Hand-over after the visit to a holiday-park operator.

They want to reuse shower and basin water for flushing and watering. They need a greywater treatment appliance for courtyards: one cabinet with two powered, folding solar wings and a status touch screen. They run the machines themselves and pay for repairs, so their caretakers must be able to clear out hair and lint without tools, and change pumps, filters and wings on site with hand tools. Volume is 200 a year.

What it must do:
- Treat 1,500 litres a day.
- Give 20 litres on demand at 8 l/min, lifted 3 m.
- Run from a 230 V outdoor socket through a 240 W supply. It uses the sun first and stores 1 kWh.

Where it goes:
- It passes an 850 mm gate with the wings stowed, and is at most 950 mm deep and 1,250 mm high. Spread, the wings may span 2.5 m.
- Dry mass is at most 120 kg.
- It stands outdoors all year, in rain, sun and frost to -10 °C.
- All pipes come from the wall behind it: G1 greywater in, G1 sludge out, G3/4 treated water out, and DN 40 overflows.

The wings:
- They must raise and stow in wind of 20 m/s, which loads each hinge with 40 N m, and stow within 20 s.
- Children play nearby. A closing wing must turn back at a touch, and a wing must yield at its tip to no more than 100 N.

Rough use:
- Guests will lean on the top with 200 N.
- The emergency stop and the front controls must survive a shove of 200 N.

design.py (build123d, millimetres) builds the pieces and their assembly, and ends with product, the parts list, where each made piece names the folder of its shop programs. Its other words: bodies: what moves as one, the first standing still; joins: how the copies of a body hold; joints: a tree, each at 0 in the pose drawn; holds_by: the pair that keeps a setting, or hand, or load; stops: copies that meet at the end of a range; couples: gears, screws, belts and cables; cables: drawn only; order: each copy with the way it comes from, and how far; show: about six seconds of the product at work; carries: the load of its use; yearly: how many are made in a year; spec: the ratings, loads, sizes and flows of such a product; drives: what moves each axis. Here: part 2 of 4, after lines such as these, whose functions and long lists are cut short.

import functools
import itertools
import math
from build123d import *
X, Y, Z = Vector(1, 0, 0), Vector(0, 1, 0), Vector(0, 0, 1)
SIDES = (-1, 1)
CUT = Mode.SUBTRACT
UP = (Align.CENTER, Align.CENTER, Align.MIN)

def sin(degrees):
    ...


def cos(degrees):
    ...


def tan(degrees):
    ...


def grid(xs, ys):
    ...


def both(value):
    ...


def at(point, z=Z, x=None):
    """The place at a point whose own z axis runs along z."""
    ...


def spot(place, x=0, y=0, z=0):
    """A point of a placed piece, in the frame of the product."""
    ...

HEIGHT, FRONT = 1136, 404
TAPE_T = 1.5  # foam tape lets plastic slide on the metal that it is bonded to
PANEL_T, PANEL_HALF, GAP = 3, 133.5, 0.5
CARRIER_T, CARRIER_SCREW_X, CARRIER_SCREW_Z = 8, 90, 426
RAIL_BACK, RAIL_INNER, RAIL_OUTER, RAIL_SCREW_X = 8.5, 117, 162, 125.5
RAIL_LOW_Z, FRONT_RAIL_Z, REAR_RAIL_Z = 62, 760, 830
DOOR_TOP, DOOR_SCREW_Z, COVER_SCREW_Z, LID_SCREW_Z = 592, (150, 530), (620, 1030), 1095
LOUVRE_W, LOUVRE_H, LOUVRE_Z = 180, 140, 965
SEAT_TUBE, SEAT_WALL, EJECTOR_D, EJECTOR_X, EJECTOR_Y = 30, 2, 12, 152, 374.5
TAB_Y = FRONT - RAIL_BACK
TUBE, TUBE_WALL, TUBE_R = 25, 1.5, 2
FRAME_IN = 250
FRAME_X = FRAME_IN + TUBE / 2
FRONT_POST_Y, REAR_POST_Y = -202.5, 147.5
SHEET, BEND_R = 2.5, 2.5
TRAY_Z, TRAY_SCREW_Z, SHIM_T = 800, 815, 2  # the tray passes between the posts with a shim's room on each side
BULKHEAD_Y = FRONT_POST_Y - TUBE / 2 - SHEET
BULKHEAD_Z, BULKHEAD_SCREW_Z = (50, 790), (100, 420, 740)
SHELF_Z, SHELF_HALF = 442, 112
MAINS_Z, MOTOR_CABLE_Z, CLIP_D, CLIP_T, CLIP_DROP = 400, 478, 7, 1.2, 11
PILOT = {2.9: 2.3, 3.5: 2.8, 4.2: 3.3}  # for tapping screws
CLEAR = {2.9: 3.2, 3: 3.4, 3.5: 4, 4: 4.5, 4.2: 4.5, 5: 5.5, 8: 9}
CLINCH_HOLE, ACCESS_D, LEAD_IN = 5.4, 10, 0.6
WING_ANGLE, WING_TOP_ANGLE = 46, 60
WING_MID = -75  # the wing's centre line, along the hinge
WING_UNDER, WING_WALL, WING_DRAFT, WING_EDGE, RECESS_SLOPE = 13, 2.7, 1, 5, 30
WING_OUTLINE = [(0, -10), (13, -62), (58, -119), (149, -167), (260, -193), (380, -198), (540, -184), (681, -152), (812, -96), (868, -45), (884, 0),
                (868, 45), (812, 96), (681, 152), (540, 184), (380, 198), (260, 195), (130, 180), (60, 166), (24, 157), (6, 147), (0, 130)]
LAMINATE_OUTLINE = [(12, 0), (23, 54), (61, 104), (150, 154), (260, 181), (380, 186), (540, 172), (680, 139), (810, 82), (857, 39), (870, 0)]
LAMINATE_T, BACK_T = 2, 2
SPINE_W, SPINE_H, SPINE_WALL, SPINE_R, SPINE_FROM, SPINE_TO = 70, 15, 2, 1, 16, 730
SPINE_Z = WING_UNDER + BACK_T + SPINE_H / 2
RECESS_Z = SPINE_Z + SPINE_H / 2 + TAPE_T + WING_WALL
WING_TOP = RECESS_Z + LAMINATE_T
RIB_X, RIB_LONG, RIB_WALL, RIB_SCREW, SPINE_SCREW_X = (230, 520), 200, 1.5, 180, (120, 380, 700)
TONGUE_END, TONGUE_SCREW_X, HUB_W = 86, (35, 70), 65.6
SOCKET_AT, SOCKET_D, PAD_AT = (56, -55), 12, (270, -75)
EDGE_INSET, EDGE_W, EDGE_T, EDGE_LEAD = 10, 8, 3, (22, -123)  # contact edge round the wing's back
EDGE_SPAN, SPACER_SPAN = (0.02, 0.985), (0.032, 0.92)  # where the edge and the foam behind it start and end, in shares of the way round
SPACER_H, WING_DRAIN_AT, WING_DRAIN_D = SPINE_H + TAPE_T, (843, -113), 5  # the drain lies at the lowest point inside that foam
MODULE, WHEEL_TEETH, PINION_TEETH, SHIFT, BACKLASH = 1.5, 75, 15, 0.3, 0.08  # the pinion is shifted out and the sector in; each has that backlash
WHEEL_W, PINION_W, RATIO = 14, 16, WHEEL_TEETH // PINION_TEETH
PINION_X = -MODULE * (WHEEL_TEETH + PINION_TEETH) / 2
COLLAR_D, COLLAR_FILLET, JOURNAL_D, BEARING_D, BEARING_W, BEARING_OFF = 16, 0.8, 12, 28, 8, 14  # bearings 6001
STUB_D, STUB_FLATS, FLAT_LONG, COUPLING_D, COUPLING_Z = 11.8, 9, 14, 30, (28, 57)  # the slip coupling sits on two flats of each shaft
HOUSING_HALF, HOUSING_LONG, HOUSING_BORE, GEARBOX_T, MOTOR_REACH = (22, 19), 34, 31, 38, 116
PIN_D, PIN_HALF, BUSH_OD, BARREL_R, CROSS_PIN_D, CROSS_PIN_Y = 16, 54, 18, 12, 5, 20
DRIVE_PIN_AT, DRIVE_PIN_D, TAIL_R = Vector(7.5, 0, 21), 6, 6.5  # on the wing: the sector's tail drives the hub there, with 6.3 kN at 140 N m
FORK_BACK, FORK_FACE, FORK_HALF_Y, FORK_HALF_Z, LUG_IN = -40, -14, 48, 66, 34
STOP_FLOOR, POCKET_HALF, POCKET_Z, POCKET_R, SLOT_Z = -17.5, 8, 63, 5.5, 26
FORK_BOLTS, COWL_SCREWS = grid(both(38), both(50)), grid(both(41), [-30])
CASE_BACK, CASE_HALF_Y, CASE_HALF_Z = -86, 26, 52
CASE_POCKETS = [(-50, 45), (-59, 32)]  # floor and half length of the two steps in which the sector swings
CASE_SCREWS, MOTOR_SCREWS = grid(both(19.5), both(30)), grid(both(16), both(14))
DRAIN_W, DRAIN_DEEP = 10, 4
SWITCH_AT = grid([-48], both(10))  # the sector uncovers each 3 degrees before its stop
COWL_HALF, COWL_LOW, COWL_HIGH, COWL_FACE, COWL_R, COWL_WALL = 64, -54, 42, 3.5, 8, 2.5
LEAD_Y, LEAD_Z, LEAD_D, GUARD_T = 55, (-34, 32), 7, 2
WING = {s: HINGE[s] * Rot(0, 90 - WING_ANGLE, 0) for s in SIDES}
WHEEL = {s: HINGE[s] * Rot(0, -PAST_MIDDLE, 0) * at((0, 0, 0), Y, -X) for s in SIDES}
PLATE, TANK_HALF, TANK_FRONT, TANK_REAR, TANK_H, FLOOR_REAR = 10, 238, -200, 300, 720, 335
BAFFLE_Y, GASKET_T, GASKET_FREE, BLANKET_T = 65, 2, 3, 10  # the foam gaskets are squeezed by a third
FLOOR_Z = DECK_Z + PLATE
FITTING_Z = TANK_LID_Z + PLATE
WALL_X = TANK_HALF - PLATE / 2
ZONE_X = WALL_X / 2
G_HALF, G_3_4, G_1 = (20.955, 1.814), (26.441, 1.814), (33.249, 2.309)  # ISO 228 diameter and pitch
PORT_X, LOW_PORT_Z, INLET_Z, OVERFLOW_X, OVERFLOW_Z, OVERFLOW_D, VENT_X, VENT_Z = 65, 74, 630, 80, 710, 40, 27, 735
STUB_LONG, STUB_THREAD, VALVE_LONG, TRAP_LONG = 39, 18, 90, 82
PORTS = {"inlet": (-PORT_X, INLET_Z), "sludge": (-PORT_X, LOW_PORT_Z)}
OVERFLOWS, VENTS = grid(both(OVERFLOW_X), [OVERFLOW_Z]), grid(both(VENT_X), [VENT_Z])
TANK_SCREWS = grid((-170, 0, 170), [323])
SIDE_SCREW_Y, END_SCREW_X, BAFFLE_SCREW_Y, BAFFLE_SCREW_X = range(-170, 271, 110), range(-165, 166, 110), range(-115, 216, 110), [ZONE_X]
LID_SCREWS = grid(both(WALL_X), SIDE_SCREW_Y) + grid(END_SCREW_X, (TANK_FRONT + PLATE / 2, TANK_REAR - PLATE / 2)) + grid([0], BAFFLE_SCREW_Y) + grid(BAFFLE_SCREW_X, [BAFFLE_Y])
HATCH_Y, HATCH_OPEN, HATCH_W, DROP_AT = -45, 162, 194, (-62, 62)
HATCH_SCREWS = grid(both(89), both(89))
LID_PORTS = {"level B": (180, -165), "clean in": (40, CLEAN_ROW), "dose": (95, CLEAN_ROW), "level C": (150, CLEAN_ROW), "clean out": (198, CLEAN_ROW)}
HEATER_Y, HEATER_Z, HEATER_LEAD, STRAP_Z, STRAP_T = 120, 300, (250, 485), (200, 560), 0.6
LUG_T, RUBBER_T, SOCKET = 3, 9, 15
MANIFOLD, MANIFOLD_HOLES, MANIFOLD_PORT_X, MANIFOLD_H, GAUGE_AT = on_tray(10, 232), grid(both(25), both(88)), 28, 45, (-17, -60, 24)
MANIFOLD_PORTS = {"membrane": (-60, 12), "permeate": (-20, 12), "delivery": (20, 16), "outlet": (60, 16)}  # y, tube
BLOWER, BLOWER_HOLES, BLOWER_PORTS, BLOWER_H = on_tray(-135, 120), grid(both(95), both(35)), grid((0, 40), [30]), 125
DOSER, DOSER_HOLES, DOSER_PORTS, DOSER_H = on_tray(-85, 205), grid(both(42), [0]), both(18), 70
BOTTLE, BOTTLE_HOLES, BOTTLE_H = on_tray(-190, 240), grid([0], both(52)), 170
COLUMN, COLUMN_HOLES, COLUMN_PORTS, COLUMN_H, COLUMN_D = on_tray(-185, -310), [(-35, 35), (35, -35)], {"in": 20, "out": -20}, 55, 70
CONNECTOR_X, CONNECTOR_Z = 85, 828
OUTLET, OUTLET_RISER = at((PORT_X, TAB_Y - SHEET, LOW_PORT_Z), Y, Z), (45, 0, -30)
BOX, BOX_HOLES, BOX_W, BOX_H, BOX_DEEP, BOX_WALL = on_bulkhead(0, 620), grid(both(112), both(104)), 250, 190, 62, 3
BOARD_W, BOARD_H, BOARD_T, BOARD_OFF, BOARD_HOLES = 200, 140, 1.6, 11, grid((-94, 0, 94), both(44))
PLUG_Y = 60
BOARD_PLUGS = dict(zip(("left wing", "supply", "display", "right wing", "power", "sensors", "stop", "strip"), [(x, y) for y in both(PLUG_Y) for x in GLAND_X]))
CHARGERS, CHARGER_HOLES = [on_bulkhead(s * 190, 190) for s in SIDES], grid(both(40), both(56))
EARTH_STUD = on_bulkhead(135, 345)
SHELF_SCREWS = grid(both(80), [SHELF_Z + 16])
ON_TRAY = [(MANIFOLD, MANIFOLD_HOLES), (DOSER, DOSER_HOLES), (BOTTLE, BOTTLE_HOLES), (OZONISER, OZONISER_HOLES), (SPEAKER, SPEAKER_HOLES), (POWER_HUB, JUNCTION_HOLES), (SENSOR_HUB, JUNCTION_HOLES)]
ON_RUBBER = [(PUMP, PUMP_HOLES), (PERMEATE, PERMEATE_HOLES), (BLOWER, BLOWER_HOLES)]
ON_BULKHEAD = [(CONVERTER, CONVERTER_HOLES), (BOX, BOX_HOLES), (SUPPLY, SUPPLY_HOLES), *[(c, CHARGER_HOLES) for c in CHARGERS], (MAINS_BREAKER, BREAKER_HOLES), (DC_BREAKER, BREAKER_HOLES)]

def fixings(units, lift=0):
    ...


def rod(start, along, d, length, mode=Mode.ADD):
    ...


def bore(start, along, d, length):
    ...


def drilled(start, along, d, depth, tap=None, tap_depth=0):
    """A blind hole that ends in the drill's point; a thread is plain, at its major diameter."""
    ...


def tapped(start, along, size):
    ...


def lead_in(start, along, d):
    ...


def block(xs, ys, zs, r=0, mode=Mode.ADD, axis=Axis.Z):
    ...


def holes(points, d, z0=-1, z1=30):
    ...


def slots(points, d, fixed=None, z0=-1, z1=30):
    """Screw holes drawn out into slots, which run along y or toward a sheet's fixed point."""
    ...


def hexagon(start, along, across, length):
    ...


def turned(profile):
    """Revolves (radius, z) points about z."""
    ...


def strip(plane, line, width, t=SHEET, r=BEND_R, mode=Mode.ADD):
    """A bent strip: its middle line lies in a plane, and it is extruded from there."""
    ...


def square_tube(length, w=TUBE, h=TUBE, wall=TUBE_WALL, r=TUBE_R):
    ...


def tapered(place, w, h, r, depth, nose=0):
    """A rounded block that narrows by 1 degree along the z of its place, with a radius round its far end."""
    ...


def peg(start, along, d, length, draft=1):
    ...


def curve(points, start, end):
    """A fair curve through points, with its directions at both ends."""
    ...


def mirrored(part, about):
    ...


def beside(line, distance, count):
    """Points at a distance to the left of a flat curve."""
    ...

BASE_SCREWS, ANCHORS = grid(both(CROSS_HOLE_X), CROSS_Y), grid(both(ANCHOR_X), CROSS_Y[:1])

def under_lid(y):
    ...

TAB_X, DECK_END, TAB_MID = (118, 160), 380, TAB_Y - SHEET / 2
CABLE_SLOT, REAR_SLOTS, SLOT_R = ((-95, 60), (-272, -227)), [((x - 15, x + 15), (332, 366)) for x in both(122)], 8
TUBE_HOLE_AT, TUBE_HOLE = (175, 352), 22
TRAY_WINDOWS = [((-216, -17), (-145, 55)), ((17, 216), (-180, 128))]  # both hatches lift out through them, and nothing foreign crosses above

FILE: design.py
def make_pump_tray():
    mid, side_x, ends = -SHEET / 2, FRAME_IN - SHIM_T - SHEET / 2, (FRONT_POST_Y - 20, REAR_POST_Y + 20)
    with BuildPart() as p:
        with BuildSketch():
            right = [(0, -365), (TAB_X[0], -365), (TAB_X[0], -DECK_END), (185, -DECK_END), (240, -325), (240, 325), (185, DECK_END), (0, DECK_END)]
            Polygon(*right[1:-1], *[(-x, y) for x, y in right[-2:0:-1]], align=None)
        extrude(amount=-SHEET)
        for s in SIDES:
            strip(Plane.XZ.offset(-ends[1]), [(s * 235, mid), (s * side_x, mid), (s * side_x, 26)], ends[1] - ends[0])
            strip(Plane.YZ.offset(min(s * x for x in TAB_X)), [(1 - DECK_END, mid), (-TAB_MID, mid), (-TAB_MID, FRONT_RAIL_Z - TRAY_Z - 11)], TAB_X[1] - TAB_X[0])
            for y in (FRONT_POST_Y, REAR_POST_Y):
                bore((s * FRAME_X, y, TRAY_SCREW_Z - TRAY_Z), -s * X, PILOT[4.2], 20)
            bore((s * RAIL_SCREW_X, -FRONT, FRONT_RAIL_Z - TRAY_Z), Y, CLINCH_HOLE, 15)
        strip(Plane.YZ.offset(-TAB_X[1]), [(DECK_END - 1, mid), (TAB_MID, mid), (TAB_MID, 50)], 2 * TAB_X[1])
        for s in SIDES:
            bore((s * RAIL_SCREW_X, FRONT, REAR_RAIL_Z - TRAY_Z), -Y, CLINCH_HOLE, 15)
            bore((s * CONNECTOR_X, FRONT, CONNECTOR_Z - TRAY_Z), -Y, 20.4, 15)
        bore((0, FRONT, CONNECTOR_Z - TRAY_Z), -Y, 22.3, 15)
        for xs, ys in (*TRAY_WINDOWS, CABLE_SLOT, *REAR_SLOTS):
            block(xs, ys, (-SHEET, 0), SLOT_R, CUT)
        holes([tuple(COLUMN.position)[:2]], COLUMN_D + 2, -SHEET, 0)
        holes([TUBE_HOLE_AT], TUBE_HOLE, -SHEET, 0)
        holes([tuple(f.position)[:2] for f in fixings([*ON_TRAY, *ON_RUBBER, (COLUMN, COLUMN_HOLES)])], PILOT[4.2], -SHEET, 0)
    return p.part


def make_bulkhead():
    with BuildPart() as p:
        block(both(FRAME_IN + TUBE), BULKHEAD_Z, (-SHEET, 0), 5)
        for unit, wide, high in ((BOX, 200, 180), *((charger, 80, 84) for charger in CHARGERS)):  # windows that the units cover
            block([unit.position.X + v for v in both(wide / 2)], [unit.position.Z + v for v in both(high / 2)], (-SHEET, 0), SLOT_R, CUT)
        holes(grid(both(FRAME_X), BULKHEAD_SCREW_Z), CLEAR[4.2], -SHEET)
        holes([(f.position.X, f.position.Z) for f in fixings(ON_BULKHEAD)] + SHELF_SCREWS, PILOT[4.2], -SHEET)
        holes([(EARTH_STUD.position.X, EARTH_STUD.position.Z)], 5, -SHEET)
    return p.part


SHELF_Y = -FRONT + PANEL_T + CARRIER_T


def make_shelf():
    with BuildPart() as p:
        ahead, behind, mid = SHELF_Y + SHEET / 2, BULKHEAD_Y - SHEET / 2, -SHEET / 2
        strip(Plane.YZ.offset(-SHELF_HALF), [(ahead, -27), (ahead, mid), (behind, mid), (behind, 26)], 2 * SHELF_HALF)
        for x, z in SHELF_SCREWS:
            bore((x, BULKHEAD_Y, z - SHELF_Z), -Y, CLEAR[4.2], SHEET)
        for x in both(CARRIER_SCREW_X):
            bore((x, SHELF_Y, CARRIER_SCREW_Z - SHELF_Z), Y, CLINCH_HOLE, SHEET)
        bore((0, SHELF_Y, CARRIER_SCREW_Z - SHELF_Z), Y, 10.3, SHEET)
    return p.part


# ================================================================ Tank
# Four chambers: the water enters at the rear left, passes the carriers at the front left and the membrane at the front right, and is stored clean at the rear right.
# The screen wall and the baffles tie the outer walls every 250. The sides stand out past both ends, and the long baffle past the front one; the ends are fillet-welded from outside.
# Walls are drawn lying: x along them, y up.
EDGE_PILOT, HEAD_POCKET = 20, (12, 4)
TANK_IN, RIB_FRONT, RIB_REAR = TANK_HALF - PLATE, TANK_FRONT - BLANKET_T, TANK_REAR + BLANKET_T
HALF_WALL = (PLATE / 2, TANK_IN)
HEAD_POCKETS = [(x, y) for x, y in BASE_SCREWS if y > TANK_FRONT]
HATCHES = {s: Pos(s * ZONE_X, HATCH_Y, FITTING_Z + GASKET_T) * Rot(0, 0, 45 * (s - 1)) for s in SIDES}
GROOVE_DEEP, GROOVE_HALF, GROOVE_R = 2, PLATE / 2 + 0.2, 3
GROOVES = [*(((x - GROOVE_HALF, x + GROOVE_HALF), (RIB_FRONT - 4, end)) for x, end in ((-WALL_X, RIB_REAR + 4), (0, TANK_REAR), (WALL_X, RIB_REAR + 4))),
           *((both(TANK_HALF), (y - GROOVE_HALF, y + GROOVE_HALF)) for y in (TANK_FRONT + PLATE / 2, BAFFLE_Y, TANK_REAR - PLATE / 2))]
SLOT_W, SLOT_ROWS = 8, {"sludge": (30, 36, 50), "water": (480, 200, 25), "air": (675, 36, 50)}  # narrower than a carrier is thick; height, length, pitch


def spigot(thread):
    return math.ceil(thread[0]) + 1


def wall(xs, screws=(), high=TANK_H):
    block(xs, (-GROOVE_DEEP, high), both(PLATE / 2))
    for x in screws:
        drilled((x, high, 0), -Y, PILOT[4.2], EDGE_PILOT)


def screen(first, last, *rows):
    with BuildSketch() as s:
        for y, long, pitch in (SLOT_ROWS[row] for row in rows):
            with Locations(*grid(range(first, last + 1, pitch), [y])):
                SlotOverall(long, SLOT_W, rotation=90)
    extrude(s.sketch, PLATE, both=True, mode=CUT)


def make_tank_floor():
    with BuildPart() as p:
        block(both(TANK_HALF + BLANKET_T), (RIB_FRONT, FLOOR_REAR), (0, PLATE))
        holes(HEAD_POCKETS, HEAD_POCKET[0], 0, HEAD_POCKET[1])  # they sit over the pan's screws and locate the tank
        holes(TANK_SCREWS, CLEAR[4.2])
        for xs, ys in GROOVES:  # the walls stand in them while they are welded
            block(xs, ys, (PLATE - GROOVE_DEEP, PLATE), GROOVE_R, CUT)
    return p.part


def make_tank_side():
    with BuildPart() as p:
        wall((RIB_FRONT, RIB_REAR), SIDE_SCREW_Y)
    return p.part


FRONT_SCREW_X = [x for x in END_SCREW_X if x > 0]


def make_tank_front():
    with BuildPart() as p:
        wall(HALF_WALL, FRONT_SCREW_X)
    return p.part


REAR_HOLES = [(x, z - FLOOR_Z, d) for points, d in ((PORTS.values(), spigot(G_1) + 0.2), (OVERFLOWS, OVERFLOW_D + 0.4), (VENTS, G_3_4[0])) for x, z in points]


def make_tank_rear():
    with BuildPart() as p:
        wall(both(TANK_IN), END_SCREW_X)
        for x, y, d in REAR_HOLES:
            holes([(x, y)], d, -PLATE)
    return p.part


def make_long_baffle():
    """Its slots pass water and sludge to the membrane zone, and keep the carriers back."""
    with BuildPart() as p:
        wall((RIB_FRONT, TANK_REAR - PLATE), BAFFLE_SCREW_Y)
        screen(-160, 40, "sludge", "water", "air")
    return p.part


def make_screen_wall():
    """It keeps the carriers from the inlet, the overflow and the sludge port. Air passes over it, through less than a carrier's thickness."""
    with BuildPart() as p:
        wall(HALF_WALL, high=TANK_H - 5)
        screen(42, 192, "sludge", "water")
    return p.part


def make_cross_baffle():
    with BuildPart() as p:
        wall(HALF_WALL, BAFFLE_SCREW_X)
    return p.part


def make_tank_gasket():
    with BuildPart() as p:
        block(both(TANK_HALF), (TANK_FRONT, TANK_REAR), (0, GASKET_FREE), 1)
        ahead, behind = TANK_FRONT + PLATE, TANK_REAR - PLATE
        for xs, ys in (((-TANK_IN, -PLATE / 2), (ahead, behind)), ((PLATE / 2, TANK_IN), (ahead, BAFFLE_Y - PLATE / 2)), ((PLATE / 2, TANK_IN), (BAFFLE_Y + PLATE / 2, behind))):
            block(xs, ys, (0, GASKET_FREE), 2, CUT)
        holes(LID_SCREWS, CLEAR[4.2])
    return p.part


def make_tank_lid():
    with BuildPart() as p:
        block(both(TANK_HALF + BLANKET_T), (RIB_FRONT, RIB_REAR), (0, PLATE))
        for middle in both(ZONE_X):
            block([middle + v for v in both(HATCH_OPEN / 2)], [HATCH_Y + v for v in both(HATCH_OPEN / 2)], (0, PLATE), 10, CUT)
            holes([(middle + x, HATCH_Y + y) for x, y in HATCH_SCREWS], PILOT[4.2])
        holes(LID_SCREWS, CLEAR[4.2])
        holes(LID_PORTS.values(), G_HALF[0])  # G1/2
    return p.part


def make_hatch():
    with BuildPart() as p:
        block(both(HATCH_W / 2), both(HATCH_W / 2), (0, PLATE), 6)
        holes(HATCH_SCREWS, CLEAR[4.2])
        holes([(0, 0), DROP_AT], G_HALF[0])  # G1/2
    return p.part


def make_hatch_gasket():
    with BuildPart() as p:
        block(both(HATCH_W / 2), both(HATCH_W / 2), (0, GASKET_FREE), 6)
        block(both(HATCH_OPEN / 2), both(HATCH_OPEN / 2), (0, GASKET_FREE), 10, CUT)
        holes(HATCH_SCREWS, CLEAR[4.2])
    return p.part


def stub_profile(thread):
    """Outside of a port stub from its threaded end to the end that is welded into the wall."""
    r, seat, collar = thread[0] / 2, spigot(thread) / 2, spigot(thread) / 2 + 3.5
    return [(r - 1.5, STUB_LONG), (r, STUB_LONG - 1.5), (r, PLATE + 5), (collar, PLATE + 5), (collar, PLATE), (seat, PLATE), (seat, 0)]


def stub_bore(thread):
    return round(thread[0] - 11)


def make_port_stub(thread):
    with BuildPart() as p:
        turned([(stub_bore(thread) / 2, 0), (stub_bore(thread) / 2, STUB_LONG), *stub_profile(thread)])
    return p.part


TRAP_SEAT = 22
OVERFLOW_WALL, OVERFLOW_LONG = 3.7, FRONT - TRAP_LONG + TRAP_SEAT - TANK_REAR + PLATE


def make_overflow_pipe():
    with BuildPart() as p:
        rod((0, 0, 0), Z, OVERFLOW_D, OVERFLOW_LONG)
        bore((0, 0, 0), Z, OVERFLOW_D - 2 * OVERFLOW_WALL, OVERFLOW_LONG)
    return p.part


DIFFUSER_H, DIFFUSER_Z, UNION_UNDER = 45, FLOOR_Z + 5 - FITTING_Z - GASKET_T, 22  # a diffuser hangs from its hatch, just off the floor
DROP_FROM = DIFFUSER_Z + DIFFUSER_H - SOCKET
DROP_D, DROP_WALL, DROP_LONG = 12, 1, PLATE - UNION_UNDER + SOCKET - DROP_FROM


def make_drop_pipe():
    with BuildPart() as p:
        rod((0, 0, 0), Z, DROP_D, DROP_LONG)
        bore((0, 0, 0), Z, DROP_D - 2 * DROP_WALL, DROP_LONG)
    return p.part


def make_side_blanket():
    with BuildPart() as p:
        block((RIB_FRONT, RIB_REAR), (0, TANK_H + GASKET_T), both(BLANKET_T / 2), 1)
        holes([(HEATER_LEAD[0], HEATER_LEAD[1] - FLOOR_Z)], 10, -BLANKET_T)
    return p.part


def make_front_blanket():
    with BuildPart() as p:
        block(HALF_WALL, (0, TANK_H + GASKET_T), both(BLANKET_T / 2), 1)
    return p.part


def make_rear_blanket():
    with BuildPart() as p:
        block(both(TANK_IN), (0, TANK_H + GASKET_T), both(BLANKET_T / 2), 1)
        holes([(x, z - FLOOR_Z) for x, z in VENTS + OVERFLOWS], 42, -BLANKET_T)
        holes([(x, z - FLOOR_Z) for x, z in PORTS.values()], 44, -BLANKET_T)
    return p.part


# ================================================================ Wing drive
def make_hinge_fork():
    with BuildPart() as p:
        block((FORK_BACK, FORK_FACE), both(FORK_HALF_Y), both(FORK_HALF_Z))
        for y in (-FORK_HALF_Y, LUG_IN):
            block((FORK_FACE, 0), (y, y + FORK_HALF_Y - LUG_IN), both(BARREL_R))
            rod((0, y, 0), Y, 2 * BARREL_R, FORK_HALF_Y - LUG_IN)
        bore((0, -FORK_HALF_Y, 0), Y, BUSH_OD, 2 * FORK_HALF_Y)
        block((FORK_BACK, STOP_FLOOR), both(POCKET_HALF), both(POCKET_Z), POCKET_R, CUT, Axis.X)
        block((STOP_FLOOR, FORK_FACE), both(POCKET_HALF), both(SLOT_Z), POCKET_R, CUT, Axis.X)
        block((FORK_BACK, FORK_BACK + DRAIN_DEEP), both(DRAIN_W / 2), (-FORK_HALF_Z, 0), mode=CUT)  # rain runs out here, behind the shell
        for y, z in FORK_BOLTS:
            tapped((FORK_BACK, y, z), X, 8)
        for y, z in CASE_SCREWS:
            tapped((FORK_BACK, y, z), X, 5)
        for y, z in COWL_SCREWS:
            tapped((FORK_FACE, y, z), -X, 4)
    return p.part


CASE_SINK, CASE_SINK_D, BEARING_RELIEF = 5.5, 9.5, 24
BEARING_Z = (-BEARING_OFF - BEARING_W, BEARING_OFF)
SEAT_DEEP = CASE_HALF_Y - BEARING_Z[0]
SEAT_D, JOURNAL_R = BEARING_D + 0.02, (JOURNAL_D + 0.01) / 2  # H7 and m5


def make_gear_case():
    with BuildPart() as p:
        block((CASE_BACK, FORK_BACK), both(CASE_HALF_Y), both(CASE_HALF_Z))
        bore((PINION_X, CASE_HALF_Y, 0), -Y, SEAT_D, SEAT_DEEP)
        lead_in((PINION_X, CASE_HALF_Y, 0), -Y, SEAT_D)
        bore((PINION_X, CASE_HALF_Y, 0), -Y, BEARING_RELIEF, 2 * CASE_HALF_Y)
        for floor, half in CASE_POCKETS:
            block((floor, FORK_BACK), both(POCKET_HALF), both(half), POCKET_R, CUT, Axis.X)
        for y, z in CASE_SCREWS:
            bore((CASE_BACK, y, z), X, CLEAR[5], FORK_BACK - CASE_BACK)
            bore((CASE_BACK, y, z), X, CASE_SINK_D, CASE_SINK)
        for z, x in MOTOR_SCREWS:
            tapped((PINION_X + x, CASE_HALF_Y, z), -Y, 4)
        for x, z in SWITCH_AT:
            bore((x, 0, z), -Y, 8, CASE_HALF_Y)
    return p.part


END_FLOAT = 0.3  # of the pinion's bearings, between the case's shoulder and the spigot
SPIGOT_D, SPIGOT_H, HOUSING_FLOOR = BEARING_D - 0.02, CASE_HALF_Y - BEARING_OFF - BEARING_W - END_FLOAT, 1.5


def make_coupling_housing():
    """Its spigot centres it in the case and stops the near bearing's outer ring without clamping it; its bore centres the gearmotor."""
    with BuildPart() as p:
        block(*map(both, HOUSING_HALF), (0, HOUSING_LONG))
        rod((0, 0, 0), -Z, SPIGOT_D, SPIGOT_H)
        holes([(0, 0)], BEARING_RELIEF, -SPIGOT_H, HOUSING_LONG)
        holes([(0, 0)], HOUSING_BORE, HOUSING_FLOOR, HOUSING_LONG)
        lead_in((0, 0, HOUSING_LONG), -Z, HOUSING_BORE)
        holes(MOTOR_SCREWS, CLEAR[4], 0, HOUSING_LONG)
    return p.part


def tip_radius(teeth, shift):
    return MODULE * (teeth / 2 + 1 + shift)


def tooth_gaps(teeth, shift, wide, numbers):
    """Cuts the gaps of involute teeth; a tooth stands on +x."""
    pitch_r, tip = MODULE * teeth / 2, tip_radius(teeth, shift)
    base, root = pitch_r * cos(20), tip - 2.25 * MODULE
    involute = lambda r: math.tan(math.acos(min(base / r, 1))) - math.acos(min(base / r, 1))
    gap = MODULE * (math.pi / 2 - 2 * shift * tan(20)) + BACKLASH
    half = lambda r: math.degrees(gap / 2 / pitch_r + involute(r) - involute(pitch_r))
    start = max(root, base)
    radii = [start + (tip + 0.3 - start) * (k / 5) ** 1.5 for k in range(6)]
    flanks = [[Vector(r * cos(half(r)), s * r * sin(half(r))) for r in radii] for s in SIDES]
    floor = [flank[0] * root / start for flank in flanks]
    corners = [flanks[0][0], *(floor if root < base else []), flanks[1][0]]
    outline = Wire([*map(Edge.make_spline, flanks), *map(Edge.make_line, corners, corners[1:]), Edge.make_line(flanks[0][-1], flanks[1][-1])])
    cutter = Solid.extrude(Face(outline), Z * 2 * wide).translate(-Z * wide)
    add([cutter.rotate(Axis.Z, (k + 0.5) * 360 / teeth) for k in numbers], mode=CUT)


NECK_HALF, TAIL = 10, spot(WHEEL[1].inverse() * WING[1], *DRIVE_PIN_AT)
SECTOR_FLANK = -STOP_FLOOR + 0.1


def sector_blank():
    """Tail, hub, neck and a wedge whose flanks are the stops; the teeth lie about +x."""
    swing, tip = WING_TOP_ANGLE / 2, tip_radius(WHEEL_TEETH, -SHIFT)
    with BuildSketch() as s:
        Circle(tip)
        apex = SECTOR_FLANK / cos(swing)
        Polygon((apex, 0), (apex + 90 * sin(swing), -90 * cos(swing)), (apex + 90 * sin(swing), 90 * cos(swing)), align=None, mode=Mode.INTERSECT)
        Rectangle(2 * apex, 2 * NECK_HALF, align=(Align.MIN, Align.CENTER))
        Circle(BARREL_R)
        fillet([v for v in s.vertices() if abs(abs(v.Y) - NECK_HALF) < 1e-3], 5.5)
        left, right = (TAIL.normalized().rotate(Axis.Z, side * math.degrees(math.acos((BARREL_R - TAIL_R) / TAIL.length))) for side in (1, -1))
        Polygon(right * BARREL_R, TAIL + right * TAIL_R, TAIL + left * TAIL_R, left * BARREL_R, align=None)
        with Locations(TAIL):
            Circle(TAIL_R)
    return s.sketch


def make_gear_sector():
    # Its teeth are induction-hardened like the pinion's: when the coupling slips they bear 980 MPa on the flank and 150 at the root
    blank = sector_blank()
    with BuildPart() as p:
        extrude(blank, WHEEL_W / 2, both=True)
        tooth_gaps(WHEEL_TEETH, -SHIFT, WHEEL_W, range(-10, 10))
        holes([(0, 0)], PIN_D, -WHEEL_W)
        for s in SIDES:
            lead_in(Z * s * WHEEL_W / 2, -s * Z, PIN_D)
        holes([(TAIL.X, TAIL.Y)], DRIVE_PIN_D, -WHEEL_W)
    return p.part


PINION_TIP, PINION_ENDS = tip_radius(PINION_TEETH, SHIFT), (BEARING_Z[0], COUPLING_Z[0] + FLAT_LONG)
PINION_PROFILE = [(JOURNAL_R - 0.5, PINION_ENDS[0]), (JOURNAL_R, PINION_ENDS[0] + 0.5), (JOURNAL_R, -BEARING_OFF), (COLLAR_D / 2, -BEARING_OFF), (COLLAR_D / 2, -PINION_W / 2), (PINION_TIP, -PINION_W / 2),
                  (PINION_TIP, PINION_W / 2), (COLLAR_D / 2, PINION_W / 2), (COLLAR_D / 2, BEARING_OFF), (JOURNAL_R, BEARING_OFF), (JOURNAL_R, BEARING_OFF + BEARING_W),
                  (STUB_D / 2, BEARING_OFF + BEARING_W + 1), (STUB_D / 2, PINION_ENDS[1] - 0.5), (STUB_D / 2 - 0.5, PINION_ENDS[1])]


def two_flats(start):
    for s in SIDES:
        block(sorted((s * STUB_FLATS / 2, s * STUB_D)), both(STUB_D), (start, start + FLAT_LONG), mode=CUT)


def make_pinion():
    with BuildPart() as p:
        turned([(0, PINION_ENDS[0]), *PINION_PROFILE, (0, PINION_ENDS[1])])
        fillet([e for e in p.edges().filter_by(GeomType.CIRCLE) if abs(e.radius - COLLAR_D / 2) + abs(abs(e.arc_center.Z) - PINION_W / 2) < 1e-3], COLLAR_FILLET)
        tooth_gaps(PINION_TEETH, SHIFT, PINION_W, range(PINION_TEETH))
        two_flats(COUPLING_Z[0])
    return p.part


PIN_R = PIN_D / 2 - 0.02
PIN_PROFILE = [(PIN_R - 1, PIN_HALF), (PIN_R, PIN_HALF - 1), (PIN_R, 1 - PIN_HALF), (PIN_R - 1, -PIN_HALF)]


def make_hinge_pin():
    with BuildPart() as p:
        turned([(0, PIN_HALF), *PIN_PROFILE, (0, -PIN_HALF)])
        bore((0, -PIN_D, CROSS_PIN_Y), Y, CROSS_PIN_D, 2 * PIN_D)
    return p.part


TONGUE_HALF, HUB_SLOT_HALF = SPINE_H / 2 - SPINE_WALL - 0.1, WHEEL_W / 2 + 0.2
CROSS_PIN_WAY = Vector(cos(WING_TOP_ANGLE / 2), 0, -sin(WING_TOP_ANGLE / 2))


def hub_section():
    top, low = SPINE_Z + TONGUE_HALF, SPINE_Z - TONGUE_HALF
    with BuildSketch() as s:
        Circle(BARREL_R)
        Polygon((0, 0), (BARREL_R * cos(18), -BARREL_R * sin(18)), (SPINE_FROM, WING_UNDER), (SPINE_FROM, low), (TONGUE_END - 1, low), (TONGUE_END, low + 1), (TONGUE_END, top - 1), (TONGUE_END - 1, top), (0, top), align=None)
    return s.sketch


def make_wing_hub():
    section = Plane.XZ * hub_section()
    with BuildPart() as p:
        extrude(section, HUB_W / 2, both=True)
        bore((0, -HUB_W, 0), Y, PIN_D, 2 * HUB_W)
        lead_in(Y * HUB_W / 2, -Y, PIN_D)
        bore(DRIVE_PIN_AT - Y * HUB_W, Y, DRIVE_PIN_D, 2 * HUB_W)
        block((-BARREL_R, SPINE_FROM), both(HUB_SLOT_HALF), (-BARREL_R, WING_TOP), mode=CUT)
        bore(Y * CROSS_PIN_Y - CROSS_PIN_WAY * 15, CROSS_PIN_WAY, CROSS_PIN_D, 30)
        for s in SIDES:
            for x in TONGUE_SCREW_X:
                tapped((x, s * HUB_W / 2, SPINE_Z), -s * Y, 5)
    return p.part


COWL_DEEP, SOCKET_Z = COWL_FACE - FORK_FACE, (-16.5, 25)


def cowl_skin(inset, start=0):
    return tapered(at((FORK_FACE - start, 0, (COWL_LOW + COWL_HIGH) / 2), X, Y), 2 * (COWL_HALF - inset), COWL_HIGH - COWL_LOW - 2 * inset, COWL_R - inset, COWL_DEEP - inset + start, COWL_WALL + 0.8 - inset)


def cowl_hollows(wall):
    """The socket round the knuckle and the two screw wells, grown by a wall."""
    socket = tapered(at((COWL_FACE + 1, 0, sum(SOCKET_Z) / 2), -X, Y), 2 * (PIN_HALF + 2 + wall), SOCKET_Z[1] - SOCKET_Z[0] + 2 * wall, 3 + wall, COWL_DEEP + 3)
    return [socket, *(peg((COWL_FACE + 1, y, z), -X, 8.4 + 1.6 * wall, COWL_DEEP + (3 if wall else -3)) for y, z in COWL_SCREWS)]


def cowl_outside():
    with BuildPart() as p:
        add(cowl_skin(0))
        add(cowl_hollows(0), mode=CUT)
    return p.part


def cowl_inside():
    with BuildPart() as p:
        add(cowl_skin(COWL_WALL, 1))
        add(cowl_hollows(COWL_WALL), mode=CUT)
        add(tapered(at((FORK_FACE - 1, 0, SOCKET_Z[0] - 1), X, Y), 2 * POCKET_HALF + 1, 10, 1, 9))
        for points, d in ((COWL_SCREWS, CLEAR[4]), (grid(both(LEAD_Y), LEAD_Z), LEAD_D)):
            for y, z in points:
                rod((FORK_FACE - 1, y, z), X, d, COWL_DEEP + 2)
    return p.part


def make_hinge_cowl():
    # It closes the shell's window. The wing's root stands off the shell to swing
    with BuildPart() as p:
        add(cowl_outside())
        add(cowl_inside(), mode=CUT)
    return p.part


GUARD_HALF, GUARD_Z = COWL_HALF - 4, (BARREL_R + 0.5, COWL_HIGH - 4)


def make_knuckle_guard():
    """Bonded on once the cowl has passed over the hub, it shuts the socket above the knuckle against fingers and rain."""
    with BuildPart() as p:
        block(both(GUARD_HALF), GUARD_Z, both(GUARD_T / 2), 3)
        block(both(POCKET_HALF), (0, GUARD_Z[0] + 4.5), both(GUARD_T), 1, CUT)  # the sector's tail rises into it
        holes([(-LEAD_Y, LEAD_Z[1])], LEAD_D - 1, -GUARD_T)
    return p.part


def make_window_seal():
    with BuildPart() as p:  # squeezed to 1.2 between the cowl and the shell's window
        for inset, mode in ((-2, Mode.ADD), (0, CUT)):
            add(tapered(at((FORK_FACE, 0, (COWL_LOW + COWL_HIGH) / 2), X, Y), 2 * (COWL_HALF - inset), COWL_HIGH - COWL_LOW - 2 * inset, COWL_R - inset, COWL_DEEP - 1), mode=mode)
        split(bisect_by=Plane.YZ.offset(COWL_FACE - 13))
    return p.part


# ================================================================ Wings. x runs from the hinge to the tip, z out of the panel; the right wing is drawn.
def left_of(outline, start, end, distance):
    line = curve(outline, start, end)
    ways = [start, *(line.tangent_at(p) for p in outline[1:-1]), end]
    return curve([p + Z.cross(w) * distance for p, w in zip(outline, ways)], start, end)


def wing_plan(inset, z):
    edge = left_of([Vector(x, y + WING_MID, z) for x, y in WING_OUTLINE], -Y, -Y, inset)
    return Wire([edge, Edge.make_line(edge @ 1, edge @ 0)])


def laminate_plan(margin, z, middle=0):
    halves = [left_of([Vector(x, middle + s * y, z) for x, y in LAMINATE_OUTLINE], s * Y, -s * Y, s * margin) for s in SIDES]
    return Wire(halves)

def wing_body(inset, bottom):
    """A drafted skirt, a rounded rim and a recess in which the laminate lies flush."""
    taper = WING_DRAFT / (WING_TOP - WING_UNDER)
    solid = Solid.make_loft([wing_plan(inset + (z - WING_UNDER) * taper, z) for z in (bottom, WING_TOP - inset)], ruled=True)
    solid = solid.fillet(WING_EDGE - inset, solid.faces().sort_by(Axis.Z)[-1].edges())
    margin = 0.3 + inset * tan(RECESS_SLOPE / 2)
    recess = [laminate_plan(margin + rise / tan(RECESS_SLOPE), RECESS_Z - inset + rise, WING_MID) for rise in (0, LAMINATE_T + 0.5)]
    return solid - Solid.make_loft(recess, ruled=True)


HUB_NOTCH, NOTCH_TOP, JUNCTION_AT, JUNCTION_HOLE = HUB_W / 2 + 0.4, SPINE_Z + TONGUE_HALF + 0.3, (90, WING_MID), 22


@functools.cache
def make_right_wing_tray():
    with BuildPart() as p:
        add(wing_body(0, WING_UNDER))
        add(wing_body(WING_WALL, WING_UNDER - 2), mode=CUT)
        block((-2, 8), both(HUB_NOTCH), (0, NOTCH_TOP), mode=CUT)
        holes([JUNCTION_AT], JUNCTION_HOLE, WING_UNDER, WING_TOP + 1)
        for x in TONGUE_SCREW_X:
            bore((x, SPINE_W, SPINE_Z), Y, ACCESS_D, 40)
    return p.part


def make_left_wing_tray():
    return mirrored(make_right_wing_tray(), Plane.XZ)


BACK_SCREWS = grid(SPINE_SCREW_X, [0]) + grid(RIB_X, [-SPINE_W / 2 - RIB_SCREW])
BACK_FIXED = BACK_SCREWS[1]


def make_wing_back():
    # Turned over, it fits the left wing
    with BuildPart() as p:
        extrude(Face(wing_plan(WING_WALL + 0.7, -BACK_T / 2)), BACK_T, dir=Z)
        block((-10, SPINE_FROM + 0.5), both(HUB_NOTCH), both(BACK_T), mode=CUT)
        holes([BACK_FIXED], CLEAR[3.5], -BACK_T)
        slots([q for q in BACK_SCREWS if q != BACK_FIXED], CLEAR[3.5], BACK_FIXED, -BACK_T)
        holes([SOCKET_AT], SOCKET_D + 0.2, -BACK_T)
        holes([EDGE_LEAD], 4, -BACK_T)
        holes([WING_DRAIN_AT], WING_DRAIN_D, -BACK_T)
    return p.part


def make_wing_spine():
    # Drawn along z, wide along x
    with BuildPart() as p:
        square_tube(SPINE_TO - SPINE_FROM, SPINE_W, SPINE_H, SPINE_WALL, SPINE_R)
        for x in SPINE_SCREW_X:
            bore((0, -SPINE_H, x - SPINE_FROM), Y, PILOT[3.5], 2 * SPINE_H)
        for x in TONGUE_SCREW_X:
            bore((0, 0, x - SPINE_FROM), X, CLEAR[5], SPINE_W)
    return p.part


def make_wing_rib():
    with BuildPart() as p:
        square_tube(RIB_LONG, SPINE_H, SPINE_H, RIB_WALL, SPINE_R)
        bore((0, -SPINE_H, RIB_SCREW), Y, PILOT[3.5], 2 * SPINE_H)
    return p.part


def make_solar_laminate():
    with BuildPart() as p:
        extrude(Face(laminate_plan(0, 0)), LAMINATE_T, dir=Z)
        rod((JUNCTION_AT[0], 0, 0), -Z, 20, 12)  # junction box
    return p.part


def make_controller_board():
    with BuildPart() as p:
        block(both(BOARD_W / 2), both(BOARD_H / 2), (0, BOARD_T))
        holes(BOARD_HOLES, 3.2)
        holes([(BOARD_PLUGS["supply"][0] + 3.48, -PLUG_Y - 5.62)], 1.8)  # peg of the Mega-Fit header
    return p.part


# ================================================================ Standard parts
def make_tapping_screw(d, length):
    head, high = 0.95 * d, 0.83 * d
    with BuildPart() as p:
        turned([(0, -length), (0.1 * d, -length), (d / 2, 0.8 * d - length), (d / 2, 0), (head, 0), (head, 0.58 * high), (0.65 * head, high), (0, high)])
        for long, wide in ((0.5, 0.1), (0.1, 0.5)):
            block(both(long * d), both(wide * d), (high / 2, high), mode=CUT)
    return p.part


def key_socket(across, top, depth):
    with BuildSketch(Plane.XY.offset(top)) as s:
        RegularPolygon(across / 2, 6, major_radius=False)
    extrude(s.sketch, -depth, mode=CUT)


def make_cap_screw(d, length):
    head, key = {4: (3.5, 3), 5: (4.25, 4), 8: (6.5, 6)}[d]
    with BuildPart() as p:
        turned([(0, -length), (d / 2 - 0.5, -length), (d / 2, 0.5 - length), (d / 2, 0), (head, 0), (head, 0.9 * d), (head - 0.1 * d, d), (0, d)])
        key_socket(key, d, 0.55 * d)
    return p.part


def make_countersunk_screw(d, length):
    with BuildPart() as p:
        turned([(0, -length), (0.4 * d, -length), (d / 2, d / 10 - length), (d / 2, -0.62 * d), (1.12 * d, 0), (0, 0)])
        key_socket(2.5, 0, 0.42 * d)
    return p.part


def make_button_screw(length):
    with BuildPart() as p:
        turned([(0, -length), (1.55, -length), (2, 0.5 - length), (2, 0), (3.8, 0), (3.8, 0.35), (3.2, 1.3), (1.6, 2.2), (0, 2.2)])
        key_socket(2.5, 2.2, 1.3)
    return p.part


def make_thumb_screw():
    with BuildPart() as p:
        turned([(0, -10), (1.55, -10), (2, -9.5), (2, 0), (7.6, 0), (8, 0.4), (8, 3.1), (7.6, 3.5), (0, 3.5)])
    return p.part


SPRUNG = 0.04  # a coiled spring pin is 0.3 over its hole when free, and is drawn nearly shut


def make_dowel(d, length):
    with BuildPart() as p:
        turned([(0, 0), (0.4 * d, 0), (d / 2, d / 10), (d / 2, length - d / 10), (0.4 * d, length), (0, length)])
    return p.part


def make_nut(d, across, high):
    with BuildPart() as p:
        hexagon((0, 0, 0), Z, across, high)
        holes([(0, 0)], d)
    return p.part


def make_ring(inside, outside, high):
    with BuildPart() as p:
        rod((0, 0, 0), Z, outside, high)
        if inside:
            bore((0, 0, 0), Z, inside, high)
    return p.part


def make_bearing_ring(outer):
    r, seat, play = (8.6, BEARING_D / 2, 0) if outer else (8.55, JOURNAL_D / 2, 0.02)
    mid = BEARING_W / 2
    with BuildPart() as p:
        turned([(seat, 0), (r, 0), (r, mid - 1 - play), (r - 0.6, mid - 1 - play), (r - 0.6, mid + 1 + play), (r, mid + 1 + play), (r, BEARING_W), (seat, BEARING_W)])
    return p.part


def make_clinch_nut():
    with BuildPart() as p:
        turned([(2, -0.9), (CLINCH_HOLE / 2, -0.9), (CLINCH_HOLE / 2, 0), (3.95, 0), (3.95, 2), (2, 2)])
    return p.part


def make_rubber_pad():
    with BuildPart() as p:
        turned([(0, -6), (8.4, -6), (10, 0), (0, 0)])
    return p.part


def make_gland(d):
    r = d / 2
    with BuildPart() as p:
        turned([(0, -8), (r, -8), (r, 0), (r - 0.4, 0), (r - 0.4, 5.5), (r + 2.6, 5.5), (r + 2.6, 19), (r - 0.4, 25), (0, 25)])
        hexagon((0, 0, 0), Z, d + 3, 3.5)
        holes([(0, 0)], d - 6, -8)
    return p.part


def make_led():
    with BuildPart() as p:
        turned([(0, 0), (2.9, 0), (2.9, 1), (2.5, 1), (2.5, 6.1), (1.8, 7.9), (0, 8.6)])
        block(both(1.5), both(0.25), (-4, 0))
    return p.part


# ================================================================ Bought units
def make_levelling_foot():
    with BuildPart() as p:  # a thin spanner reaches its pad from outside, under the plinth
        hexagon((0, 0, 0), Z, 36, 3)
        turned([(0, 0), (6, 0), (6, 45), (5, 46), (0, 46)])
    return p.part


def make_shim():
    with BuildPart() as p:
        block(both(10), both(10), (0, SHIM_T), 2)
        block(both(2.5), (-20, 2.5), (0, SHIM_T), 2, CUT)
    return p.part


def make_tape(long, wide):
    with BuildPart() as p:
        block((0, long), both(wide / 2), (0, TAPE_T))
    return p.part


def make_louvre():
    """Its blades overlap and shed outward. The insect mesh behind them is left undrawn"""
    with BuildPart() as p:
        block(both(LOUVRE_W / 2 + 8), both(LOUVRE_H / 2 + 8), (0, 1.5), 6)
        block(both(LOUVRE_W / 2), both(LOUVRE_H / 2), (-16, 0), 2)
        with BuildSketch(Plane.YZ) as s:
            with Locations(*grid(range(-LOUVRE_H // 2 + 2, LOUVRE_H // 2 - 26, 12), [0])):
                Polygon((0, 2), (10, 2), (28, -17), (18, -17), align=None)
        extrude(s.sketch, LOUVRE_W / 2 - 2, both=True, mode=CUT)
    return p.part


def make_ejector():
    # Its plunger is drawn pushed in by the lid
    reach = under_lid(EJECTOR_Y - 1) - LID_SCREW_Z - SEAT_TUBE / 2
    with BuildPart() as p:
        turned([(0, -55), (EJECTOR_D / 2 - 0.5, -55), (EJECTOR_D / 2, -54), (EJECTOR_D / 2, 0), (7.5, 0), (7.5, 2), (3, 2), (3, reach - 2), (1, reach), (0, reach)])
    return p.part


def make_flanged_bush():
    with BuildPart() as p:
        turned([(PIN_D / 2 + 0.02, -1), (12, -1), (12, 0), (BUSH_OD / 2 + 0.03, 0), (BUSH_OD / 2 + 0.03, 11.5), (BUSH_OD / 2 - 0.4, 12), (PIN_D / 2 + 0.02, 12)])
    return p.part


def make_v_ring():
    with BuildPart() as p:
        turned([(7.7, 2), (10.4, -0.8), (11, -0.8), (9, 2.2), (11, 2.5), (10.5, 5.5), (7.7, 5.5)])  # free, before the pin stretches it and the fork bends its lip
    return p.part


def make_grommet(hole, t):
    r = hole / 2
    with BuildPart() as p:
        turned([(r - 2, -1.5), (r, -1.5), (r + 1, 0), (r, 0), (r, t), (r + 1, t), (r, t + 1.5), (r - 2, t + 1.5)])
    return p.part


def make_slot_grommet(xs, ys):
    with BuildPart() as p:
        for grown, zs, mode in ((2, (-SHEET - 1, -SHEET), Mode.ADD), (2, (0, 1), Mode.ADD), (0, (-SHEET, 0), Mode.ADD), (-1, (-SHEET - 1, 1), CUT)):
            block(both((xs[1] - xs[0]) / 2 + grown), both((ys[1] - ys[0]) / 2 + grown), zs, SLOT_R + grown, mode)
    return p.part


def make_cable_clip():
    r = CLIP_D / 2 + CLIP_T
    with BuildPart() as p:
        block(both(4.5), (-5, CLIP_DROP), (0, CLIP_T))
        rod((-4.5, CLIP_DROP, r + 0.05), X, 2 * r, 9)
        bore((-4.5, CLIP_DROP, r + 0.05), X, CLIP_D, 9)
        holes([(0, 0)], CLEAR[4.2])
    return p.part


MOTOR_Z = CASE_HALF_Y + HOUSING_LONG
SHAFT_FLATS = MOTOR_Z - COUPLING_Z[1]


def make_gearmotor():
    with BuildPart() as p:
        block((-HOUSING_HALF[0], 46), both(HOUSING_HALF[1]), (-GEARBOX_T, 0), 2)
        rod((0, 0, -GEARBOX_T / 2), X, 36, MOTOR_REACH)
        rod((0, 0, 0), Z, HOUSING_BORE - 0.05, 2)
        holes(MOTOR_SCREWS, CLEAR[4], -GEARBOX_T, 0)
        bore((0, 0, -12), Z, STUB_D + 0.06, 15)
    return p.part


def make_motor_shaft():
    with BuildPart() as p:
        turned([(0, -11.9), (STUB_D / 2, -11.9), (STUB_D / 2, SHAFT_FLATS + FLAT_LONG - 0.5), (STUB_D / 2 - 0.5, SHAFT_FLATS + FLAT_LONG), (0, SHAFT_FLATS + FLAT_LONG)])
        two_flats(SHAFT_FLATS)
    return p.part


def make_slip_coupling():
    with BuildPart() as p:
        rod((0, 0, COUPLING_Z[0]), Z, COUPLING_D, COUPLING_Z[1] - COUPLING_Z[0] - 0.2)
        with BuildSketch() as s:
            Circle(STUB_D / 2 + 0.03)
            Rectangle(STUB_FLATS + 0.06, 2 * STUB_D, mode=Mode.INTERSECT)
        extrude(s.sketch, COUPLING_Z[1], mode=CUT)
    return p.part


def band(line, inset, wide):
    """The face of a strip that runs to the left of a flat curve."""
    outer, inner = (beside(line, distance, 120) for distance in (inset, inset + wide))
    return Face(Wire([Edge.make_spline(outer), Edge.make_line(outer[-1], inner[-1]), Edge.make_spline(inner[::-1]), Edge.make_line(inner[0], outer[0])]))


def make_wing_edge():
    """It lies round the rim of the wing's back, so that a finger can't enter the closing gap without crossing it."""
    line = wing_plan(0, 0).edges().sort_by(SortBy.LENGTH)[-1].trim(*EDGE_SPAN)
    with BuildPart() as p:
        extrude(band(line, EDGE_INSET, EDGE_W), EDGE_T / 2, dir=Z, both=True)
    return p.part


def make_rim_spacer():
    """It ties the back's rim to the tray under the laminate's outline, so that the contact edge can't yield to a finger. It shears as the back grows and shrinks."""
    front, rear = ([Vector(x, WING_MID + s * y) for x, y in LAMINATE_OUTLINE] for s in SIDES)
    line = curve(front + rear[-2::-1], -Y, -Y).trim(*SPACER_SPAN)
    with BuildPart() as p:
        extrude(band(line, 0, EDGE_W), SPACER_H / 2, dir=Z, both=True)
    return p.part


def make_root_edge():
    with BuildPart() as p:
        block(both(GUARD_HALF - 1), (GUARD_Z[0] + 8, GUARD_Z[1] - 2), (0, EDGE_T), 1.4, axis=Axis.X)
    return p.part


def make_wing_socket():
    with BuildPart() as p:
        turned([(0, 10), (SOCKET_D / 2, 10), (SOCKET_D / 2, 0), (8, 0), (8, -1), (4, -1), (4, 6), (0, 6)])
    return p.part


def make_wing_plug():
    with BuildPart() as p:
        block((-12, 7), both(7), (-7, -1), 3)
        rod((0, 0, -1), Z, 8, 6.5)
    return p.part


def make_limit_switch():
    with BuildPart() as p:
        turned([(0, 0), (4, 0), (4, 30), (2.5, 30), (2.5, 34), (0, 34)])
    return p.part


def lugs(points, t=LUG_T, margin=7):
    xs, ys = zip(*points)
    block((min(xs) - margin, max(xs) + margin), (min(ys) - margin, max(ys) + margin), (0, t), 4)
    holes(points, CLEAR[4.2], 0, t)


def rubber_feet(points):
    xs, ys = zip(*points)
    block((min(xs) - 8, max(xs) + 8), (min(ys) - 8, max(ys) + 8), (5, 8), 6)
    for x, y in points:
        rod((x, y, 0), Z, 15, RUBBER_T)
    holes(points, CLEAR[4.2], 0, RUBBER_T)


def socket(top, along, d=12):
    """A push-fit socket for tube of that size, with its collet, and the start of its passage."""
    top, along = Vector(top), Vector(along)
    rod(top - along * 3, -along, d + 9, SOCKET + 7)
    rod(top, -along, d + 4, 3)
    bore(top, -along, d, SOCKET)
    bore(top, -along, tube_bore(d), SOCKET + 14)


def tube_bore(d):
    return {16: 12, 12: 8, 6: 4}[d]


def valve_body():
    """A union nut toward the tank lets it come off without being turned."""
    r = G_1[0] / 2
    rod((0, 0, 0), Z, 2 * r + 5, VALVE_LONG)
    hexagon((0, 0, 0), Z, 46, 18)
    hexagon((0, 0, VALVE_LONG - 14), Z, 39, 14)
    bore((0, 0, 0), Z, stub_bore(G_1), VALVE_LONG)
    for z in (0, VALVE_LONG - 16):
        bore((0, 0, z), Z, 2 * r, 16)


def make_sludge_valve():
    with BuildPart() as p:
        valve_body()
        rod((14, 0, 48), X, 22, 16)
        block((28, 72), both(24), (24, 74), 5, axis=Axis.X)
    return p.part


def make_inlet_strainer():
    # Its bowl unscrews by hand with the basket that holds hair and lint. Screen and check flap are left undrawn
    with BuildPart() as p:
        valve_body()
        rod((-13, 0, 48), -X, 44, 30)
        rod((-40, 0, 48), -X, 68, 22)
        rod((-40, 0, 48), -X, 62, 200)
        bore((-44, 0, 48), -X, 56, 192)
        bore((0, 0, 48), -X, 20, 50)
    return p.part


def make_overflow_trap():
    """Its flap stays shut against the tank's air and the drain's, and opens under 20 mm of water."""
    with BuildPart() as p:
        rod((0, 0, 0), Z, 50, TRAP_LONG)
        holes([(0, 0)], OVERFLOW_D, 0, TRAP_SEAT)
        holes([(0, 0)], 36, TRAP_SEAT, TRAP_SEAT + 8)
        holes([(0, 0)], 36, TRAP_SEAT + 9, TRAP_LONG)
        holes([(0, 0)], OVERFLOW_D + 0.4, TRAP_LONG - 30, TRAP_LONG)  # DN 40 socket
    return p.part


OUTLET_OUT = FRONT - TAB_Y + SHEET


def make_outlet_fitting():
    riser = Vector(OUTLET_RISER)
    with BuildPart() as p:
        turned([(0, riser.Z - 14), (15, riser.Z - 14), (15, -4), (G_1[0] / 2, -4), (G_1[0] / 2, OUTLET_OUT), (0, OUTLET_OUT)])
        hexagon((0, 0, 0), -Z, 41, 8)
        rod((0, 0, riser.Z), X, 25, riser.X - SOCKET - 5)
        socket(riser, X, 16)
        bore((0, 0, riser.Z), X, tube_bore(16), riser.X)
        bore((0, 0, riser.Z - 6), Z, 16, 60)
        bore((0, 0, OUTLET_OUT), -Z, G_3_4[0], 16)
    return p.part


def lid_plug():
    rod((0, 0, 0), -Z, G_HALF[0], 12)
    hexagon((0, 0, 0), Z, 24, 6)


def make_tube_gland(d):
    with BuildPart() as p:
        lid_plug()
        turned([(0, 6), (d / 2 + 4.5, 6), (d / 2 + 4.5, 15), (d / 2 + 2, 15), (d / 2 + 2, 18), (0, 18)])
        holes([(0, 0)], d, -13)
    return p.part


UNION_H = 31


def make_pipe_union():
    with BuildPart() as p:
        lid_plug()
        socket((0, 0, UNION_H), Z)
        rod((0, 0, 0), -Z, 18, UNION_UNDER)
        bore((0, 0, -UNION_UNDER), Z, DROP_D, SOCKET)
        holes([(0, 0)], tube_bore(12), -UNION_UNDER, UNION_H)
    return p.part


def make_level_probe():
    with BuildPart() as p:
        lid_plug()
        rod((0, 0, 6), Z, 12, 12)
        rod((0, 0, 0), -Z, 8, 620)
        for z in (-85, -125, -590):
            rod((0, 0, z), -Z, 17, 24)
    return p.part


def make_temperature_probe():
    with BuildPart() as p:
        lid_plug()
        rod((0, 0, 6), Z, 12, 12)
        rod((0, 0, 0), -Z, 6, 250)
    return p.part


def make_vent_cartridge():
    long = FRONT - TANK_REAR
    with BuildPart() as p:
        turned([(0, -PLATE), (G_3_4[0] / 2, -PLATE), (G_3_4[0] / 2, 0), (14, 0), (14, 12), (18, 16), (18, long - 2), (16, long), (0, long)])
        hexagon((0, 0, 0), Z, 32, 8)
        holes([(0, 0)], 18, -PLATE, long)
    return p.part


def make_diffuser():
    inlet = Vector(*DROP_AT)
    with BuildPart() as p:
        turned([(0, 0), (30, 0), (30, 14), (65, 26), (65, 38), (58, 42), (0, DIFFUSER_H)])
        rod((0, 0, 12), inlet, 20, inlet.length)
        rod(inlet, Z, 21, 24)
        socket(inlet + Z * DIFFUSER_H, Z)
        bore((0, 0, 14), inlet, 10, inlet.length + 2)
        bore((0, 0, 6), Z, 16, DIFFUSER_H)
    return p.part


def make_carriers():
    with BuildPart() as p:
        block(both(104), (-138, 98), (0, 330), 15)
        block(both(78), both(78), (0, DIFFUSER_H + 10), mode=CUT)
        holes(grid(range(-58, 63, 40), range(-98, 63, 40)), 33, 0, 330)
    return p.part


MEMBRANE_TOP = 26


def make_membrane():
    with BuildPart() as p:
        for z in (-620, -170):
            block(both(75), both(75), (z, z + 30), 10)
        for x, y in grid((-56, -28, 0, 28, 56), (-56, -28, 0, 28, 56)):
            if math.dist((x, y), DROP_AT) > 20:
                rod((x, y, -590), Z, 16, 420)
        holes([DROP_AT], DROP_D + 2, -620, 0)  # the headers guide the drop pipe
        rod((0, 0, -140), Z, 28, 140)
        rod((0, 0, 0), Z, G_HALF[0], 12)
        rod((0, 0, 12), Z, 18, MEMBRANE_TOP - 12)
        bore((0, 0, MEMBRANE_TOP), -Z, 12, SOCKET)
        bore((0, 0, -620), Z, 9, 640)
    return p.part


def make_strap():
    with BuildPart() as p:
        for more, mode in ((STRAP_T, Mode.ADD), (0, CUT)):
            out = BLANKET_T + more
            block(both(TANK_HALF + out), (TANK_FRONT - out, TANK_REAR + out), both(8), more, mode)
    return p.part


def make_heating_film():
    with BuildPart() as p:
        Box(300, 400, 0.5, align=UP)
    return p.part


def make_manifold():
    """Drawn with two valves open, from the membrane to the permeate pump and from the product pump to the outlet; the third, from that pump to the membrane, backwashes."""
    membrane, permeate, delivery, outlet = (y for y, _ in MANIFOLD_PORTS.values())
    with BuildPart() as p:
        lugs(MANIFOLD_HOLES)
        block(both(40), both(78), (0, 24), 4)
        for y in (permeate, delivery, outlet):
            block((-36, 2), (y - 15, y + 15), (24, 66), 5)
        for y, d in MANIFOLD_PORTS.values():
            socket((MANIFOLD_PORT_X, y, MANIFOLD_H), Z, d)
        bore((MANIFOLD_PORT_X, membrane, 15), Y, 9, permeate - membrane)
        bore((MANIFOLD_PORT_X, delivery, 15), Y, 13, outlet - delivery)
        bore(GAUGE_AT, -Z, 13.157, 10)  # G1/4
    return p.part


def make_pressure_sensor():
    with BuildPart() as p:
        rod((0, 0, 0), -Z, 13.157, 9)
        hexagon((0, 0, 0), Z, 17, 7)
        rod((0, 0, 7), Z, 16, 35)
    return p.part


METER_H = 55


def make_flow_meter():
    with BuildPart() as p:
        rod((0, 0, -SOCKET), Z, 12, SOCKET + 6)
        block(both(13), (-20, 13), (5, 32), 5)
        socket((0, 0, METER_H), Z)
        holes([(0, 0)], 9, -SOCKET, METER_H)
    return p.part


def make_water_pump(feet, ports, high, motor_d, head, tube):
    with BuildPart() as p:
        rubber_feet(feet)
        rod((0, head - 1, 7.5 + motor_d / 2), Y, motor_d, 2 * motor_d)
        block(both(head + 2), both(head), (8, high - 21), head / 3, axis=Axis.Y)
        for y in ports:
            socket((0, y, high), Z, tube)
        bore((0, ports[0], high - SOCKET - 15), Y, tube_bore(tube) + 1, 2 * ports[1])
    return p.part


def make_air_pump():
    (first, y), (last, _) = BLOWER_PORTS
    with BuildPart() as p:
        rubber_feet(BLOWER_HOLES)
        block(both(80), both(50), (7, 104), 22, axis=Axis.Y)
        for port in BLOWER_PORTS:
            socket((*port, BLOWER_H), Z)
        bore((first, y, 95), X, 9, last - first)
        bore((first, y, 95), -Y, 9, 85)
        rod((-50, y, 104), Z, 12, 5)
    return p.part


def make_dosing_pump():
    with BuildPart() as p:
        lugs(DOSER_HOLES)
        block(both(30), both(22), (0, 50), 14, axis=Axis.Y)
        rod((0, 20, 26), Y, 32, 42)
        for x in DOSER_PORTS:
            socket((x, -8, DOSER_H), Z, 6)
        bore((DOSER_PORTS[0], -8, 41), X, 4, 2 * DOSER_PORTS[1])
    return p.part


def make_bottle():
    with BuildPart() as p:
        lugs(BOTTLE_HOLES)
        turned([(0, 0), (42, 0), (42, 115), (20, 134), (20, 138), (23, 138), (23, 150), (0, 150)])
        bore((0, 0, 3), Z, 81, 110)
        socket((0, 0, BOTTLE_H), Z, 6)
        bore((0, 0, 110), Z, 4, 40)
    return p.part
